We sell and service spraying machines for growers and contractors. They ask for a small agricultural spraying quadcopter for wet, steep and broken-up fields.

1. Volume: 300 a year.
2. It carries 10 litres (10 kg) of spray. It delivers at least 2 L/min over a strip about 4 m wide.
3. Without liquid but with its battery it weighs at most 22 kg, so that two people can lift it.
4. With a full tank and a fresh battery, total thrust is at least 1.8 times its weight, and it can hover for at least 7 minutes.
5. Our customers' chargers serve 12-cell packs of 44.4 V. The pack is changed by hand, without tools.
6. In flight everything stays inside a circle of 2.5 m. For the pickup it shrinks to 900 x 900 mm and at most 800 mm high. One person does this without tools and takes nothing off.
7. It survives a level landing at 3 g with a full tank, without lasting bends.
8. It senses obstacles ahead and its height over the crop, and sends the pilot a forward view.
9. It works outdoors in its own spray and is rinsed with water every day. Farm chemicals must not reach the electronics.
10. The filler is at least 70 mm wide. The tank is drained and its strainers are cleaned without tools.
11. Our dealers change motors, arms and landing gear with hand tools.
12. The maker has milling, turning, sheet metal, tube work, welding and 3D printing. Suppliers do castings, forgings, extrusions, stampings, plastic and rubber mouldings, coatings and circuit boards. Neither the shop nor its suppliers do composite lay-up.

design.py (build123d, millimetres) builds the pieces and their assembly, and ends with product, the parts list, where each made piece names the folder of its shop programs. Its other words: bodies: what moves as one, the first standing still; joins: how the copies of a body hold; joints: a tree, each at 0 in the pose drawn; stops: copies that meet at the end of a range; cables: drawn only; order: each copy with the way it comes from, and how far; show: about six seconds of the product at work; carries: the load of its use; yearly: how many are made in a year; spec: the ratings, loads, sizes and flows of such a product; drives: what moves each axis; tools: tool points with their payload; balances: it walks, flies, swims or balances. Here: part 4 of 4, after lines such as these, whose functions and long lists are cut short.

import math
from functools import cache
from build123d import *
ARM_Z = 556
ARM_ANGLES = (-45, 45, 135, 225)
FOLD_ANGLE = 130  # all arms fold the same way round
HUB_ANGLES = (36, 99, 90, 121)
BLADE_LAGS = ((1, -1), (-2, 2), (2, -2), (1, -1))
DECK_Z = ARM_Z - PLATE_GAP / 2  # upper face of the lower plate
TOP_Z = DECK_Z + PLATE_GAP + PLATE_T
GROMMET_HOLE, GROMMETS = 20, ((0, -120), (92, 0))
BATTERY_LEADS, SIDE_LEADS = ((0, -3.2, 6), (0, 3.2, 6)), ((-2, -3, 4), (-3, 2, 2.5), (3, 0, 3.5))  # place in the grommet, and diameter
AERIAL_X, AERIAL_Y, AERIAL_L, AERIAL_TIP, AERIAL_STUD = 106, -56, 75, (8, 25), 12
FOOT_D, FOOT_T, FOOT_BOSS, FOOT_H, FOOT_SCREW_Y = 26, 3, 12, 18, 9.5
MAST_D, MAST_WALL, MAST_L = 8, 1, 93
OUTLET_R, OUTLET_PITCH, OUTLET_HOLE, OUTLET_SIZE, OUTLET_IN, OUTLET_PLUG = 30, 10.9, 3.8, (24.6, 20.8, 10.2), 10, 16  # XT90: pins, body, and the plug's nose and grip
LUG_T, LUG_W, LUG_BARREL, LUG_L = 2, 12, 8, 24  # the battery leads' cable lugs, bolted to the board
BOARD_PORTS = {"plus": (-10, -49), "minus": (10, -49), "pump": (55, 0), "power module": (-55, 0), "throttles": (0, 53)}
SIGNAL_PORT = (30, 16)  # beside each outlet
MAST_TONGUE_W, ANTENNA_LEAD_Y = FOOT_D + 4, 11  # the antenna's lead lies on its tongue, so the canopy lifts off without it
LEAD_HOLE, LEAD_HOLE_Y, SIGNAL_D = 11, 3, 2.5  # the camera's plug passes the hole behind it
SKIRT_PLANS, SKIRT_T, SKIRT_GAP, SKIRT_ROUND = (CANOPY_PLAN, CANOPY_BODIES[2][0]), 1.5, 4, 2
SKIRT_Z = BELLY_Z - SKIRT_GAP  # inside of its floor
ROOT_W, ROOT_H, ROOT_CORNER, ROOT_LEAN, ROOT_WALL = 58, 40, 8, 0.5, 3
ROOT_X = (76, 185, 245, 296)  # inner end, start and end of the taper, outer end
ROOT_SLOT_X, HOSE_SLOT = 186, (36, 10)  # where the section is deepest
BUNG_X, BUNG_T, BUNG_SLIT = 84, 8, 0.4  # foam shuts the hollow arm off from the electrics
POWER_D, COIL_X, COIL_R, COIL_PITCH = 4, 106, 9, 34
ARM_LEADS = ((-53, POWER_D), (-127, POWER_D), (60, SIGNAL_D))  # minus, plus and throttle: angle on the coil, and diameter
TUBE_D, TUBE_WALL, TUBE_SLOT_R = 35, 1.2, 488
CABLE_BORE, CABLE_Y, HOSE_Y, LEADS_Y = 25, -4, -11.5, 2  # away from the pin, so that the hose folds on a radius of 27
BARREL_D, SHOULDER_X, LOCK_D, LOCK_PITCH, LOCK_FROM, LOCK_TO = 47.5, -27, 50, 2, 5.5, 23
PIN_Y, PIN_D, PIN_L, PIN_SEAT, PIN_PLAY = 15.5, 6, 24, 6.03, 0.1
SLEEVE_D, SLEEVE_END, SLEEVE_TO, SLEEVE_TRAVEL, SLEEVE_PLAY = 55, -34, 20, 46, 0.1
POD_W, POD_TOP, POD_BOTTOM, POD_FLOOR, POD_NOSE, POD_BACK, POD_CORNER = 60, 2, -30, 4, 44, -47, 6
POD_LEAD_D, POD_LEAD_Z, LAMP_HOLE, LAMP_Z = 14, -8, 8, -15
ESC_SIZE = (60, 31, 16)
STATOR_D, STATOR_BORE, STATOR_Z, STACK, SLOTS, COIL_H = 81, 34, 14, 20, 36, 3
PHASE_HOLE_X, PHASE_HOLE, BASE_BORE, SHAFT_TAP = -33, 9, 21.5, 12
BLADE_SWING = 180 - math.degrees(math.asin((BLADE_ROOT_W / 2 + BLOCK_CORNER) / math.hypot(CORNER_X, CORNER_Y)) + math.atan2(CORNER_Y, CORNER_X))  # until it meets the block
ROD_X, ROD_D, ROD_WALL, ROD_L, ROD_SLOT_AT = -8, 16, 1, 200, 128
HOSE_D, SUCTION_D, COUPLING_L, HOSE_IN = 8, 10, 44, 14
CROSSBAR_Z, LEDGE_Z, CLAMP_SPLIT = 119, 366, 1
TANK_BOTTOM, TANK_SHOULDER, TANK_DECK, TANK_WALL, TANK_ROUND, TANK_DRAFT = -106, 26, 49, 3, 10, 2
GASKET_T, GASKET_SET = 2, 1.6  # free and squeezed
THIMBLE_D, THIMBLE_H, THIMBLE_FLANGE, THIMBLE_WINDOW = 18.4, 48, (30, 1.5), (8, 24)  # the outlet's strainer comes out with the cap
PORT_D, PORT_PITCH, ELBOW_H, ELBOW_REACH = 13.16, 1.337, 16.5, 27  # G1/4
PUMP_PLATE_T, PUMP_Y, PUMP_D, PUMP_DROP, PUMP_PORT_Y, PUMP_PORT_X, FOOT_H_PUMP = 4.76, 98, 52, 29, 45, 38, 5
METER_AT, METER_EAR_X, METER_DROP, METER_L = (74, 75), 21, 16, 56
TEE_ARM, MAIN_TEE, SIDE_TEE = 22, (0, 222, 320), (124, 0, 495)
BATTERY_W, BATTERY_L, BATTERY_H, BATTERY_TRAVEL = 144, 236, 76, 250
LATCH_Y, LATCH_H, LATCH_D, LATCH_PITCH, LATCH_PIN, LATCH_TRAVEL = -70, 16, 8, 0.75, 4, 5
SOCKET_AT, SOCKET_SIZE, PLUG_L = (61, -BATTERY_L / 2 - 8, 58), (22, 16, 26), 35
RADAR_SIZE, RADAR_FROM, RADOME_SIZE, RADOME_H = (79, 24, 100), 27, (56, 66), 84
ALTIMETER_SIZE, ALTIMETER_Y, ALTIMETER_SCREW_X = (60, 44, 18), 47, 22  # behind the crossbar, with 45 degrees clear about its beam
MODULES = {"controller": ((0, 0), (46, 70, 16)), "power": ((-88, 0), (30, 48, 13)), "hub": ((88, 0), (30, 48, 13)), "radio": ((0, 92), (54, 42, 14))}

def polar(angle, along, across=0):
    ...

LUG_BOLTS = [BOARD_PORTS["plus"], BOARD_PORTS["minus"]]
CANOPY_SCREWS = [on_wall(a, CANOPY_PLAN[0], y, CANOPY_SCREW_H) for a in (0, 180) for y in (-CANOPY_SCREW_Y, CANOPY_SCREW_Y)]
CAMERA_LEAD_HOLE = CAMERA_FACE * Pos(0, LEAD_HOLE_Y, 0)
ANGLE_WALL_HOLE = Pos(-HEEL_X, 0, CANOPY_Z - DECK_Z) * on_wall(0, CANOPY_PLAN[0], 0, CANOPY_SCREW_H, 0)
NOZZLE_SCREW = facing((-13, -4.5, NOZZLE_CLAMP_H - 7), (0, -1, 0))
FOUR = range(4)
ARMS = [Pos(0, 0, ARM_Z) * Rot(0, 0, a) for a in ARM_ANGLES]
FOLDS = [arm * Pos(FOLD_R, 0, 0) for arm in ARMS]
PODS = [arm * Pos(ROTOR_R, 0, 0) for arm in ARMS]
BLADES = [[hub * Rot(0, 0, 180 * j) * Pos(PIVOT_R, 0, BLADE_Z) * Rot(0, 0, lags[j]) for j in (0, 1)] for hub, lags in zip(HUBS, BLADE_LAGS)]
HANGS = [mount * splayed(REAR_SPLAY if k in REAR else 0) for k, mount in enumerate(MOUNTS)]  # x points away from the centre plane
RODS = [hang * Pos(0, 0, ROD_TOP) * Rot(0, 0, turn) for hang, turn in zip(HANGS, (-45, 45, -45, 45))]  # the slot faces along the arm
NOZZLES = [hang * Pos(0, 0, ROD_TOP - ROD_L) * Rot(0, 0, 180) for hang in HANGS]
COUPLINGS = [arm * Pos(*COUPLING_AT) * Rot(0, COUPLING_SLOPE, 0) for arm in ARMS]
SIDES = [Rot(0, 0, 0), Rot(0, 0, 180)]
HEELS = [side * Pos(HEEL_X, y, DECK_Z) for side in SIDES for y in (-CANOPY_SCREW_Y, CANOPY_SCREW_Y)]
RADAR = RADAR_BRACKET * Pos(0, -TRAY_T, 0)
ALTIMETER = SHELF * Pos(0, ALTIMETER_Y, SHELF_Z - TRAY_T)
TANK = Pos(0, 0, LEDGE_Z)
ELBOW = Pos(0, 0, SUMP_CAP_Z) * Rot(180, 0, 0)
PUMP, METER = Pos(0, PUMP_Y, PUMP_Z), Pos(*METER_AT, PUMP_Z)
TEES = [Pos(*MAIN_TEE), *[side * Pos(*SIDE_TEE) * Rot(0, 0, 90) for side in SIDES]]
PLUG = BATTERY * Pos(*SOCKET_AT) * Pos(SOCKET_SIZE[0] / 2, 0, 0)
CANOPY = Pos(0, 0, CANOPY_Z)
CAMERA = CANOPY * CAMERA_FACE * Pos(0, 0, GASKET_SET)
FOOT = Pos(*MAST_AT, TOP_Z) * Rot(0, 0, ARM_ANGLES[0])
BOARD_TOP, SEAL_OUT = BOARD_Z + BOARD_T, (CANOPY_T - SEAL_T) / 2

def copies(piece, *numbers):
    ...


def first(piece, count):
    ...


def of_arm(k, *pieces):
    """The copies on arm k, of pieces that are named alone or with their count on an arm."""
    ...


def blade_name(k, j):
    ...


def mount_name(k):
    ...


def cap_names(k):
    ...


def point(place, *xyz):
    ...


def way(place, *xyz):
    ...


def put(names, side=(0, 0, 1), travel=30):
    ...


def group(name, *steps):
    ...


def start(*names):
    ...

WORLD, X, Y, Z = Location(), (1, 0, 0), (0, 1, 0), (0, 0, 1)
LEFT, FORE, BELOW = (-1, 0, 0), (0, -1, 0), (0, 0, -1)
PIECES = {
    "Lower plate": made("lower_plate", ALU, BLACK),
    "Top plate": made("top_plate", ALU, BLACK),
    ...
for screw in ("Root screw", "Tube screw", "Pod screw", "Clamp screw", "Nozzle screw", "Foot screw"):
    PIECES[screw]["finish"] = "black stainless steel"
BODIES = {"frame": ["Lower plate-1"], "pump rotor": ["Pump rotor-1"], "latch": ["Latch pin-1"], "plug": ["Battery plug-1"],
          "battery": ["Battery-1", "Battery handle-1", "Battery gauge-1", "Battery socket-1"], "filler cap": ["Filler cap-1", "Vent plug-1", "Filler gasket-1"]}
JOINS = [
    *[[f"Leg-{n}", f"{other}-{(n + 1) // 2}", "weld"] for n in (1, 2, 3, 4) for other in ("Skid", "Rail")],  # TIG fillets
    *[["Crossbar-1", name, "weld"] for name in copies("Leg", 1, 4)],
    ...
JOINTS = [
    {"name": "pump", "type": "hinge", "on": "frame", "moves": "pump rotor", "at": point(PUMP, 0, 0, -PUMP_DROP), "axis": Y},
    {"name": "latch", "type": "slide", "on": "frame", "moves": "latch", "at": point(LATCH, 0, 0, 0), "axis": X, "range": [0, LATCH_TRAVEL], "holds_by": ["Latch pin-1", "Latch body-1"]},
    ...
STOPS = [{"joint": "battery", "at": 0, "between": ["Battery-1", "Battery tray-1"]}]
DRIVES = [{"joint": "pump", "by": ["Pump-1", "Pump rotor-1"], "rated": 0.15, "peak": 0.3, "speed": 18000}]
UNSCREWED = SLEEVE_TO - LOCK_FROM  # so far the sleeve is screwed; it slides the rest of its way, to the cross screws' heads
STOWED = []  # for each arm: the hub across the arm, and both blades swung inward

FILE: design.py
for k in FOUR:
    n, one = k + 1, lambda piece: f"{piece}-{k + 1}"
    turn = (ARM_ANGLES[k] - HUB_ANGLES[k]) % 180 - 90
    inward = 1 if math.sin(math.radians(HUB_ANGLES[k] + turn - ARM_ANGLES[k])) > 0 else -1
    STOWED.append({f"rotor {n}": turn, f"blade {n}a": 76 * inward - BLADE_LAGS[k][0], f"blade {n}b": -76 * inward - BLADE_LAGS[k][1]})
    BODIES[f"sleeve {n}"] = of_arm(k, "Lock sleeve", "Lock ring")
    BODIES[f"arm {n}"] = [mount_name(k), *cap_names(k), f"Fold shim-{2 * n}", *of_arm(
        k, "Outer knuckle", ("Tube screw", 2), "Arm tube", "Tube liner", "Pod housing", ("Collar screw", 2), "Pod screw", "Speed controller", "Status lamp", "Lead bush", "Motor base", "Phase bush", ("Motor screw", 4), "Stator",
        ("Bearing outer ring", 2), "Preload spring", ("Mount ferrule", 4), ("Mount screw", 4), "Drop rod", "Rod liner", "Nozzle body", "Nozzle screw", "Nozzle tip", "Hose coupling")]
    BODIES[f"rotor {n}"] = of_arm(k, "Motor shaft", "Bell cap", "Magnet ring", ("Bearing inner ring", 2), "Bearing spacer", "Thrust washer", "Shaft screw", "Hub yoke", "Hub strap", ("Hub screw", 2), ("Pivot bush", 2), ("Blade bolt", 2),
                                  ("Blade washer", 4), ("Wave washer", 2))
    JOINS += [
        [f"Bearing outer ring-{2 * k + 1}", one("Motor base"), "glue"],  # retaining compound, as on the fold's pin
        *[[ring, one("Motor shaft"), "press"] for ring in of_arm(k, ("Bearing inner ring", 2))],
        *[[one(a), one(b), how] for a, b, how in (
            ("Arm seal", "Arm root", "press"), ("Root bung", "Arm root", "press"), ("Arm root", "Inner knuckle", "glue"), ("Fold pin", "Inner knuckle", "glue"), ("Arm tube", "Outer knuckle", "glue"),
            ("Pod housing", "Arm tube", "clamp"), ("Speed controller", "Pod housing", "glue"), ("Status lamp", "Pod housing", "glue"), ("Stator", "Motor base", "glue"),
            ("Magnet ring", "Bell cap", "glue"), ("Motor shaft", "Bell cap", "press"), ("Nozzle body", "Drop rod", "clamp"),
            ("Lead bush", "Pod housing", "glue"), ("Phase bush", "Motor base", "glue"), ("Tube liner", "Arm tube", "glue"), ("Rod liner", "Drop rod", "glue"))],
        [one("Motor plug"), one("Motor socket"), "press"],  # its sprung contacts grip, and it pulls off by hand
        *[[one("Nozzle tip"), part, "press"] for part in (one("Nozzle body"), *cap_names(k))],  # a bayonet holds them, as the nozzle is sold
        [one("Drop rod"), mount_name(k), "press"], [one("Motor socket"), "Distribution board-1", "solder"]]
    JOINTS += [
        {"name": f"lock {n}", "type": "turn-slide", "on": "frame", "moves": f"sleeve {n}", "at": point(FOLDS[k], 0, 0, 0), "axis": way(FOLDS[k], *LEFT), "range": [0, SLEEVE_TRAVEL],
         "holds_by": [one("Lock ring"), one("Inner knuckle")]},
        {"name": f"fold {n}", "type": "hinge", "on": "frame", "moves": f"arm {n}", "at": point(FOLDS[k], 0, PIN_Y, 0), "axis": Z, "range": [0, FOLD_ANGLE],
         "holds_by": [f"Fold spring-{2 * k + 1}", f"Fold shim-{2 * n}"], "after": {f"lock {n}.slide": SLEEVE_TRAVEL, **STOWED[k]}},
        {"name": f"rotor {n}", "type": "hinge", "on": f"arm {n}", "moves": f"rotor {n}", "at": point(PODS[k], 0, 0, STATOR_Z), "axis": Z}]
    STOPS += [{"joint": f"fold {n}", "at": end, "between": [one("Outer knuckle"), one("Inner knuckle")]} for end in (0, FOLD_ANGLE)]
    DRIVES.append({"joint": f"rotor {n}", "by": [one("Stator"), one("Magnet ring")], "rated": 2.9, "peak": 6, "speed": 25500})  # 30 A and 63 A at 100 rpm/V; full speed needs a fresh pack
    for j, letter in enumerate("ab"):
        ends = [side * BLADE_SWING - BLADE_LAGS[k][j] for side in (-1, 1)]
        BODIES[f"blade {n}{letter}"] = [blade_name(k, j), f"Blade eye-{2 * k + j + 1}"]
        JOINS.append([*BODIES[f"blade {n}{letter}"], "overmould"])
        JOINTS.append({"name": f"blade {n}{letter}", "type": "hinge", "on": f"rotor {n}", "moves": f"blade {n}{letter}", "at": point(BLADES[k][j], 0, 0, 0), "axis": Z, "range": ends,
                       "holds_by": [f"Blade washer-{4 * k + j + 3}", f"Blade eye-{2 * k + j + 1}"]})
        STOPS += [{"joint": f"blade {n}{letter}", "at": end, "between": [blade_name(k, j), one("Hub yoke")]} for end in ends]


def via(body, place, *stations):
    """Points of a cable, each (x, y, z, heading) in that place."""
    return [[body, point(place, *s[:3]), way(place, *s[3])] for s in stations]


def cable(d, finish, *parts):
    return {"d": d, "finish": finish, "through": [p for part in parts for p in part]}


def fixed(d, finish, *stations):
    return cable(d, finish, via("frame", WORLD, *stations))


RED, WHITE, DARK, CLEAR_HOSE = "red plastic", "white plastic", "black plastic", "#dcdcd4 plastic"
ESC_TOP = POD_BOTTOM + POD_FLOOR + ESC_SIZE[2]


def arm_cables(k):
    arm, outer, fold, pod, rod = ARMS[k], f"arm {k + 1}", FOLDS[k], PODS[k], RODS[k]
    inlet = -ESC_SIZE[0] / 2

    def through_arm(angle, at_fold, y, z, pod_z):
        """Through the bung; two loose turns in the root give the slack for the fold."""
        bung = [(x, *polar(angle, COIL_R), X) for x in (BUNG_X, BUNG_X + BUNG_T)]
        coil = [(COIL_X + a * COIL_PITCH / 360, *polar(angle + 40 + a, COIL_R), (COIL_PITCH, *polar(angle + 130 + a, 2 * math.pi * COIL_R))) for a in range(0, 721, 90)]
        return (via("frame", arm, *bung, *coil, (ROOT_SLOT_X + 20, at_fold[0] + 7, at_fold[1], X)) + via("frame", fold, (-30, *at_fold, X)) + via(outer, fold, (30, *at_fold, X), (105, y, z, X))
                + via(outer, pod, (-150, y, z, X), (POD_BACK - 8, y, pod_z, X), (inlet, y, pod_z - 3, X)))

    plug_end, plug_z = OUTLET_R + OUTLET_SIZE[0] + OUTLET_PLUG, BOARD_TOP + OUTLET_SIZE[2] / 2 - ARM_Z
    hose_z, hose_x, tee = -5.5, ROOT_SLOT_X - 10, SIDE_TEE
    sx, sy = (math.copysign(1, v) for v in polar(ARM_ANGLES[k], 1))
    return [
        *[cable(d, colour, via("frame", arm, (plug_end, side * OUTLET_PITCH / 2, plug_z, X)), through_arm(angle, (LEADS_Y, 2.2 * side), 2.2 * side, 3.5, POD_LEAD_Z - 2))
          for (angle, d), side, colour in zip(ARM_LEADS, (1, -1), (DARK, RED))],
        cable(SIGNAL_D, WHITE, via("frame", arm, (*SIGNAL_PORT, BOARD_TOP - ARM_Z, Z), (SIGNAL_PORT[0] + 22, 12, 8, X)), through_arm(ARM_LEADS[2][0], (LEADS_Y + 3, 0), 0, 8.5, POD_LEAD_Z + 3.5)[:-1],
              via(outer, pod, (inlet - 9, 1, POD_LEAD_Z + 3.5, (1, 0.2, 0)), (inlet + 2, 8, POD_LEAD_Z + 2, (1, 0.3, -0.2)), (inlet + 16, 9, ESC_TOP, (1, 0, -0.5)))),
        *[cable(3.2, DARK, via(outer, pod, (inlet + 3 + x, y, ESC_TOP, Z), (PHASE_HOLE_X + x, y, POD_TOP, Z), (PHASE_HOLE_X + x, y, STATOR_Z - COIL_H, Z)))
          for x, y in (polar(a, 1.9) for a in (60, 180, 300))],
        cable(10, "black fabric", via("frame", fold, (-30, LEADS_Y, 0, X)), via(outer, fold, (30, LEADS_Y, 0, X))),
        cable(1.5, DARK, via(outer, pod, (-inlet, 0, LAMP_Z, X), (POD_NOSE - 6, 0, LAMP_Z, X))),
        cable(HOSE_D, CLEAR_HOSE, via("frame", WORLD, (sx * tee[0], sy * (TEE_ARM - HOSE_IN), tee[2], (0, sy, 0)), (sx * tee[0], sy * TEE_ARM, tee[2], (0, sy, 0)),
                                      (sx * tee[0], sy * 96, 445, (0, sy, 0))),  # it hangs in a bight under the leg, for the fold
              via("frame", arm, (hose_x, 0, -82, Z), (hose_x, 0, -ROOT_H / 2, Z), (hose_x + 26, -3, 6, (1, -0.1, 0)), (ROOT_X[3] - 10, -8, 0, X)),
              via("frame", fold, (-22, HOSE_Y, 0, X)), via(outer, fold, (22, HOSE_Y, 0, X)),
              via(outer, arm, (TUBE_SLOT_R - 35, 0, hose_z, X), (TUBE_SLOT_R, 0, -16.5, (1, 0, -0.7))), via(outer, COUPLINGS[k], (-COUPLING_L / 2, 0, 0, X), (HOSE_IN - COUPLING_L / 2, 0, 0, X))),
        cable(HOSE_D, CLEAR_HOSE, via(outer, COUPLINGS[k], (COUPLING_L / 2 - HOSE_IN, 0, 0, X), (COUPLING_L / 2, 0, 0, X)),
              via(outer, rod, (-7.5, 0, -ROD_SLOT_AT, (0.7, 0, -1)), (0, 0, -ROD_SLOT_AT - 26, BELOW), (0, 0, 2 - ROD_L, BELOW))),
    ]


def battery_lead(colour, lead, pad):
    gx, gy = GROMMETS[0]
    x, y, z = point(PLUG, PLUG_L - 10, 0, SOCKET_SIZE[2] / 2 - 1)
    _, dy, d = lead
    return fixed(d, colour, (x, y + dy, z, Z), (x - 24, y + dy, z + 26, LEFT), (gx + 24, gy - 2 + dy, z + 16, (-1, 0.1, 0)), (gx, gy + dy, SKIRT_Z, Z), (gx, gy + dy, DECK_Z + 6, Z),
                 (pad[0] / 3, gy + dy + 19, DECK_Z + 25, (pad[0] / 60, 1, 0)), *[(pad[0], pad[1] - back, BOARD_TOP + LUG_BARREL / 2, Y) for back in (LUG_L, LUG_L / 2)])


def module_port(name, x, side):
    (mx, my), (_, l, h) = MODULES[name]
    return mx + x, my + side * (l / 2 + 4), TOP_Z + h / 2


def patch(a, b, *between):
    """A lead from one module's plug to another's."""
    return fixed(2.5, DARK, (*module_port(*a), (0, a[2], 0)), *between, (*module_port(*b), (0, -b[2], 0)))


def aerial_lead(s):
    (x, y), (w, _, h) = MODULES["radio"]
    return fixed(2, DARK, (s * AERIAL_X, AERIAL_Y, SKIRT_Z - SKIRT_T + AERIAL_STUD, Z), (s * 96, -30, 570, (-s * 0.6, 1, 0)), (s * 56, 4, TOP_Z - 4, (0, 0.6, 1)), (s * 58, 66, TOP_Z + 15, Y),
                 (x + s * (w / 2 + 8), y, TOP_Z + h / 2, (-s, 0, 0)))


def down_the_side(lead):
    """Out through the side grommet, to the right of the battery."""
    (gx, gy), (dx, dy, _) = GROMMETS[1], SIDE_LEADS[lead]
    return [(gx + dx, gy + dy, DECK_Z + 6, BELOW), (gx + dx, gy + dy, SKIRT_Z - 6, BELOW)]


def from_top(port, y, lead):
    """From a plug on the right, through the top plate's window to the side grommet."""
    x, py, z = module_port(*port)
    return [(x, py, z, (0, port[2], 0)), ((x + 50) / 2, py + port[2] * 15, z + 4, LEFT), (50, y, TOP_Z - 4, (0, -port[2] * 0.8, -1)), (72, SIDE_LEADS[lead][1], 562, (1, 0, -0.3)), *down_the_side(lead)]


#   Motors 1 to 4: board outlet XT90 > two 12 AWG leads, black on pin 1 (minus) and red on pin 2 (plus) > speed controller 80 A > three phase leads > stator. No brake, no encoder: commutation is sensorless.
#   Pump: board outlet, fused 5 A > pump lead > the pump's own controller. Power module: board outlet, fused 3 A.
# 5 V 3 A from the power module: flight controller, and through it the antenna.
# 12 V 3 A from the power module: CAN hub, and through it both radars and, at 5 V, the flow meter; radio, and through it camera and lamps. Two coaxial leads run from the radio to its aerials.
# Signals. Throttles: flight controller > board > one lead in each arm > speed controller, which feeds its status lamp; the pump's goes in its lead. The radio's disarm command is the stop.
CABLES = [
    *[c for k in FOUR for c in arm_cables(k)],
    *[battery_lead(DARK, lead, pad) for lead, pad in zip(BATTERY_LEADS, LUG_BOLTS)],
    *[aerial_lead(side) for side in (1, -1)],
    fixed(3, RED, (*BOARD_PORTS["power module"], BOARD_TOP, Z), (-48, -16, TOP_Z, (0, -0.7, 1)), (-66, -43, TOP_Z + 9, LEFT), (*module_port("power", 6, -1), Y)),
    fixed(3, WHITE, (*module_port("controller", 13, 1), Y), (32, 52, TOP_Z + 8, X), (46, 22, TOP_Z - 2, (0, -0.8, -1)), (30, 22, 563, (-1, 0.6, -0.2)), (*BOARD_PORTS["throttles"], BOARD_TOP, BELOW)),
    patch(("power", 6, 1), ("controller", -13, 1), (-48, 54, TOP_Z + 9, X)),
    patch(("power", -6, 1), ("radio", -13, -1), (-66, 58, TOP_Z + 8, X)),
    patch(("controller", 0, 1), ("radio", 0, -1)),
    patch(("controller", 13, -1), ("hub", -6, -1), (48, -54, TOP_Z + 9, X)),
    patch(("power", -6, -1), ("hub", 6, -1), (-60, -62, TOP_Z + 9, X), (0, -64, TOP_Z + 14, X), (60, -62, TOP_Z + 9, X)),
    cable(SIGNAL_D, DARK, via("frame", WORLD, (*module_port("radio", 13, -1), FORE), (29, 34, TOP_Z + 16, FORE), (29, -34, TOP_Z + 19, FORE), (-10, -72, TOP_Z + 20, LEFT),
                              (-70, -94, TOP_Z + 8, FORE), (-30, -116, TOP_Z + 8, X)),  # its loop lets the canopy be lifted and unplugged
          via("frame", CANOPY * CAMERA_LEAD_HOLE, (0, 1, -8, Z), (0, 1, GASKET_SET, Z))),
    cable(SIGNAL_D, DARK, via("frame", WORLD, (*module_port("controller", 0, -1), FORE), (40, -72, TOP_Z + 7, (1, -0.2, 0))),
          via("frame", FOOT, *[(x, ANTENNA_LEAD_Y, SIGNAL_D / 2, X) for x in (-30, -14)], (-5, ANTENNA_LEAD_Y, 11, Z), (0, 6, 50, Z), (0, 8, FOOT_T + MAST_L - 5, Z))),
    fixed(4, DARK, (*BOARD_PORTS["pump"], BOARD_TOP, Z), (72, -3, 556, X), *down_the_side(0), (94, 30, 470, (0, 1, -0.5)), (92, 150, 432, (0, 1, -0.2)), (70, 214, 380, BELOW),
          (48, 196, 300, (0, -0.5, -1)), (*point(PUMP, 14, 100, -PUMP_DROP), (-0.2, -1, -0.2)), (*point(PUMP, 10, 63, -PUMP_DROP), FORE)),
    fixed(2.5, DARK, *from_top(("hub", -6, 1), 16, 1), (90, 40, 478, (0, 1, -0.5)), (98, 150, 432, (0, 1, -0.2)), (84, 212, 380, BELOW), (92, 170, 300, (0, -1, -1)),
          (*point(METER, 22, 36, -12), FORE), (*point(METER, 9, 13, -12), (-0.6, -1, 0))),
    fixed(3.5, DARK, *from_top(("hub", 6, 1), 22, 2), (122, -40, 440, (0.6, -0.7, -1)), (160, -118, 392, (0.1, -0.6, -1)), (157, -128, 325, (-0.4, 0, -1)), (100, -112, 236, (-0.8, 0.1, -1)),
          (66, -108, 190, (-0.7, 0, -1)), (*point(RADAR, RADAR_SIZE[0] / 2, -12, 48), (-1, 0, -0.5))),
    fixed(3, DARK, (*point(RADAR, RADAR_SIZE[0] / 2, -12, 92), (1, 0, -0.5)), (68, -100, 190, (1, 0.3, -0.3)), (82, -66, 168, (0, 1, -0.6)),
          (*point(ALTIMETER, ALTIMETER_SIZE[0] / 2, 0, -10), LEFT)),
    # Hoses: sump > flow meter > pump > main tee > side tees > arms
    cable(SUCTION_D, CLEAR_HOSE, via("frame", ELBOW, *[(ELBOW_REACH - x, 0, ELBOW_H, X) for x in (HOSE_IN, 0)]), via("frame", METER, *[(0, y - METER_L / 2, -METER_DROP, Y) for y in (0, HOSE_IN)])),
    cable(SUCTION_D, CLEAR_HOSE, via("frame", METER, *[(0, METER_L / 2 - y, -METER_DROP, Y) for y in (HOSE_IN, 0)]),
          via("frame", PUMP, *[(PUMP_PORT_X - x, PUMP_PORT_Y, -PUMP_DROP, LEFT) for x in (0, HOSE_IN)])),

    cable(HOSE_D, CLEAR_HOSE, via("frame", PUMP, *[(x - PUMP_PORT_X, PUMP_PORT_Y, -PUMP_DROP, LEFT) for x in (HOSE_IN, 0)], (-76, 85, -PUMP_DROP, Y), (-40, 124, -16, (1, 0, 0.5))),
          via("frame", TEES[0], (0, 0, -TEE_ARM, Z), (0, 0, HOSE_IN - TEE_ARM, Z))),
    *[fixed(HOSE_D, CLEAR_HOSE, *[(s * x, *MAIN_TEE[1:], (s, 0, 0)) for x in (TEE_ARM - HOSE_IN, TEE_ARM)], (s * 112, 214, 378, (0, -0.2, 1)), (s * SIDE_TEE[0], 160, 420, FORE), (s * SIDE_TEE[0], 44, 420, FORE),
            *[(s * SIDE_TEE[0], 0, SIDE_TEE[2] - z, Z) for z in (TEE_ARM, TEE_ARM - HOSE_IN)]) for s in (1, -1)],
]


def side_frame(s):
    n, out = s + 1, SIDES[s]
    return group(f"side frame {n}", start(f"Skid-{n}"), put(f"Leg-{2 * n - 1}"), put(f"Rail-{n}", way(out, *Y), 20), put(f"Leg-{2 * n}", way(out, *Y), 20))


def arm_steps(k):
    n, one, arm = k + 1, lambda piece: f"{piece}-{k + 1}", ARMS[k]
    out, back, side = way(arm, *X), way(arm, *LEFT), way(arm, *Y)
    bearings = list(zip(of_arm(k, ("Bearing outer ring", 2)), of_arm(k, ("Bearing inner ring", 2))))
    cross = [put(f"{screw}-{2 * k + j + 1}", end, 10) for screw in ("Root screw", "Tube screw") for j, end in enumerate((Z, BELOW))]
    return [
        group(f"bell {n}", start(one("Bell cap")), put(one("Motor shaft"), Z, 50), put(one("Magnet ring"), BELOW, 45)),
        group(f"motor {n}", start(one("Motor base")), put(one("Phase bush")), put(list(bearings[0]), BELOW, 10), put(one("Bearing spacer")), put(one("Preload spring"), Z, 10), put(list(bearings[1]), Z, 10),
              put(one("Stator")), put(f"@bell {n}", Z, 45), put(one("Thrust washer"), BELOW, 10), put(one("Shaft screw"), BELOW, 15)),
        group(f"pod {n}", start(one("Pod housing")), put(one("Status lamp"), out, 10), put(one("Lead bush"), back, 60), put(one("Speed controller"), Z, 50), put(f"@motor {n}"), put(of_arm(k, ("Motor screw", 4)), BELOW, 40)),
        group(f"root {n}", start(one("Arm root")), put(one("Arm seal"), out, 150), put(one("Root bung"), back, 20)),
        group(f"sleeve {n}", start(one("Lock sleeve")), put(one("Lock ring"), back, 10)),
        group(f"springs {n}", start(f"Fold spring-{2 * n - 1}"), put(f"Fold spring-{2 * n}", Z, 5)),
        group(f"arm {n}", start(one("Inner knuckle")), put(one("Outer knuckle"), out, 15), put(of_arm(k, ("Fold shim", 2)), side, 20), put(f"@springs {n}", side, 20), put(one("Fold pin"), Z, 40),
              put(f"@sleeve {n}", back, 120), put(f"@root {n}", back, 45), put(one("Arm tube"), out, 45), put(one("Tube liner"), BELOW, 10), *cross,
              put(f"@pod {n}", out, 45), put(one("Pod screw"), BELOW, 10), put(of_arm(k, ("Collar screw", 2)), Z, 35)),
        put(one("Motor plug"), out, 12), put(f"@arm {n}", Z, 40)]


def rod_steps(k):
    n, one, down = k + 1, lambda piece: f"{piece}-{k + 1}", way(HANGS[k], *BELOW)
    return [
        group(f"nozzle {n}", start(one("Nozzle body"), one("Nozzle tip"), *cap_names(k))),
        put(mount_name(k), BELOW, 10), put(of_arm(k, ("Mount ferrule", 4)), BELOW, 10), put(of_arm(k, ("Mount screw", 4)), BELOW, 10), put(one("Drop rod"), down, 55),
        put(one("Rod liner"), way(RODS[k], *LEFT), 10), put(f"@nozzle {n}", down, 30),
        put(one("Nozzle screw"), way(NOZZLES[k] * NOZZLE_SCREW, *Z), 15), put(one("Hose coupling"), BELOW, 20)]


def propeller_steps(k):
    washers, blades = of_arm(k, ("Blade washer", 4)), [f"blade {k + 1}{letter}" for letter in "ab"]
    return [*[group(name, start(BODIES[name][1]), put(BODIES[name][0], Z, 15)) for name in blades],
            put(of_arm(k, "Hub yoke")), put(of_arm(k, ("Hub screw", 2))), put(of_arm(k, ("Pivot bush", 2))), put(washers[:2]), *[put(f"@{name}") for name in blades], put(washers[2:]),
            put(of_arm(k, ("Wave washer", 2))), put(of_arm(k, "Hub strap")), put(of_arm(k, ("Blade bolt", 2)))]


NOSE = way(CAMERA, *Z)
ORDER = [
    side_frame(0), side_frame(1), start("@side frame 1"), put("Crossbar-1", LEFT, 20), put("@side frame 2", LEFT, 20),
    put(copies("Skid sleeve", 1, 4), FORE, 125), put(copies("Skid sleeve", 2, 3), Y, 125),
    put(copies("Leg bracket", 1, 2), LEFT, 36), put(copies("Leg bracket", 3, 4), X, 36),
    group("board", start("Distribution board-1"), put(first("Motor socket", 4)), put(first("Lug bolt", 2), BELOW, 15), put(first("Battery lug", 2)), put(first("Lug nut", 2))),
    *[group(f"angle {n + 1}", start(f"Canopy bracket-{n + 1}"), put(f"Bracket nut-{2 * n + 1}", Z, 4), put(f"Bracket nut-{2 * n + 2}", way(heel * ANGLE_WALL_HOLE, *BELOW), 4))
      for n, heel in enumerate(HEELS)],
    group("lid", start("Top plate-1"), put(first("Foot nut", 2), BELOW, 8)),
    group("skirt", start("Skirt-1"), put(first("Leg seal", 4), Z, 10), put("Rim seal-1", Z, 10)),
    group("deck", start("Lower plate-1"), put(first("Seat nut", 16), BELOW, 8), put(first("Leg nut", 16), Z, 8), put(["Grommet-1", "Side grommet-1"], BELOW, 10), put(first("Board post", 4)),
          put(first("Board screw", 4), BELOW, 10), put("@board"), put(copies("Board screw", 5, 6, 7, 8)), *[put(f"@angle {n + 1}") for n in FOUR],
          put(first("Skirt spacer", 4) + first("Aerial spacer", 2), BELOW, 10), put("@skirt", BELOW, 15), put(first("Skirt screw", 4), BELOW, 15), put(first("Aerial", 2), BELOW, 15), put(first("Aerial nut", 2))),
    put("@deck"), put(first("Bracket screw", 16), BELOW, 35),
    group("sump", start("Sump cap-1"), put("Sump gasket-1"), put("Sump strainer-1"), put("Sump elbow-1", BELOW, 10)),
    group("tray", start("Battery tray-1"), put("Latch boss-1", X, 10)),
    group("tank", start("Tank-1"), put("Filler neck-1", Z, 10), put("Sump neck-1", BELOW, 10), put(first("Tank insert", 4), Z, 10), put(copies("Tank insert", *range(5, 13)), BELOW, 10), put("@sump", BELOW, 50),
          put("Pump plate-1", BELOW, 10), put(first("Pump plate screw", 4), BELOW, 15), put(["Pump-1", "Pump rotor-1"], BELOW, 10), put(first("Pump washer", 4), BELOW, 10),
          put(first("Pump screw", 4), BELOW, 10), put("Flow meter-1", BELOW, 10), put(first("Meter screw", 2), BELOW, 10), put("@tray"), put(first("Tray washer", 4)), put(first("Tray screw", 4)),
          put(["Latch body-1", "Latch pin-1"], X, 15), put(first("Tube clamp", 4), BELOW, 60), put(first("Tab washer", 4), BELOW, 20), put(first("Tab screw", 4), BELOW, 20), put("Strainer-1", Z, 50)),
    {"put": ["@tank"], "path": [[0, 0, -100], [0, 520, 0]]}, put(first("Clamp cap", 4), Z, 15), put(first("Clamp screw", 8), Z, 20),
    group("shelf", start("Radar shelf-1"), put("Terrain radar-1", BELOW), put(first("Terrain radar screw", 2))),
    group("radars", start("Radar bracket-1"), put(first("Radar nut", 4), Y, 8), put(["Obstacle radar-1", "Radome-1"], FORE), put(first("Radar screw", 4), FORE), put(first("Radar case screw", 2), Z, 10),
          put(copies("Tube clamp", 5, 6), Y), put("@shelf", Y), put(first("Radar tab screw", 2), Y, 25)),
    {"put": ["@radars"], "path": [[0, 9, 0], [-150, 0, 0], [0, 0, 30], [0, -200, 0]]}, put(copies("Clamp cap", 5, 6), FORE, 15), put(copies("Clamp screw", 9, 10, 11, 12), FORE, 20),
    put(first("Hose tee", 3), Y, 20), put(["Battery lead tie-1", "Side lead tie-1"]),
    *[step for k in FOUR for step in arm_steps(k)],
    put("@lid"), put(first("Seat bolt", 16), Z, 60), put(["Flight controller-1", "Power module-1", "CAN hub-1", "Radio-1"]),
    put("Mast foot-1"), put(first("Foot screw", 2)), put("Tongue seal-1"),
    group("canopy", start("Canopy-1"), put("Camera gasket-1", NOSE, 10), put(["Camera-1", *first("Lamp lens", 2)], NOSE, 10), put(first("Camera screw", 2), way(CAMERA, *BELOW), 12)),
    put("@canopy", Z, 90), *[put(f"Canopy {piece}-{n + 1}", way(place, *Z), 10) for n, place in enumerate(CANOPY_SCREWS) for piece in ("washer", "screw")],
    put("Mast-1"), put("Antenna-1"),
    *[step for k in FOUR for step in rod_steps(k) + propeller_steps(k)],
    group("filler cap", start("Filler cap-1"), put("Vent plug-1", Z, 10), put("Filler gasket-1", BELOW, 20)), put("@filler cap", Z, 20),
    {**put(BODIES["battery"], FORE, BATTERY_TRAVEL), "aside": {"Latch pin-1": [LATCH_TRAVEL, 0, 0]}}, put("Battery plug-1", X, 15),
]


def sleeves(back):
    """All four sleeves so far back, and turned as far as their thread asks."""
    return {f"lock {k + 1}.{move}": value for k in FOUR for move, value in (("slide", back), ("turn", 360 * min(back, UNSCREWED) / LOCK_PITCH))}


product = {
    "name": "Crop spraying quadcopter, 10 L",
    "yearly": 300,
    "pieces": PIECES,
    "bodies": BODIES,
    "joins": JOINS,
    "joints": JOINTS,
    "stops": STOPS,
    "drives": DRIVES,
    "tools": [{"on": "Tank-1", "at": [0, 0, LEDGE_Z - 20], "payload_kg": 10}],
    "balances": True,
    "cables": CABLES,
    "order": ORDER,
    "show": [
        {"move": {"pump": 2160, **{f"rotor {k + 1}": 1440 if k % 2 else -1440 for k in FOUR}}, "seconds": 2.2, "steady": True},
        {"move": {**sleeves(UNSCREWED), **{joint: value + (1440 if k % 2 else -1440) * joint.startswith("rotor") for k in FOUR for joint, value in STOWED[k].items()}}, "seconds": 1},
        {"move": sleeves(SLEEVE_TRAVEL), "seconds": 0.3},
        {"move": {f"fold {k + 1}": FOLD_ANGLE for k in FOUR}, "seconds": 1.3},
        {"move": {f"fold {k + 1}": 0 for k in FOUR}, "seconds": 1.1},
        {"move": sleeves(UNSCREWED), "seconds": 0.3},
        {"move": {**sleeves(0), **{f"blade {k + 1}{letter}": 0 for k in FOUR for letter in "ab"}}, "seconds": 0.8},
    ],
    "carries": [{"on": ["Tank-1"], "newtons": 100}],
    "spec": {"grams": 17000,
             "volts": 44.4, "watts": 3900,
             "flows": [{"of": "water", "bar": 0.05, "in": point(TANK, THIMBLE_D, 0, TANK_BOTTOM + 8), "out": point(ELBOW, ELBOW_REACH - 2, 0, ELBOW_H), "bore": 5}],
             "loads": [{"on": f"Pod housing-{k + 1}", "newtons": 150, "way": Z, "at": point(PODS[k], 0, 0, 0)} for k in FOUR]},
}
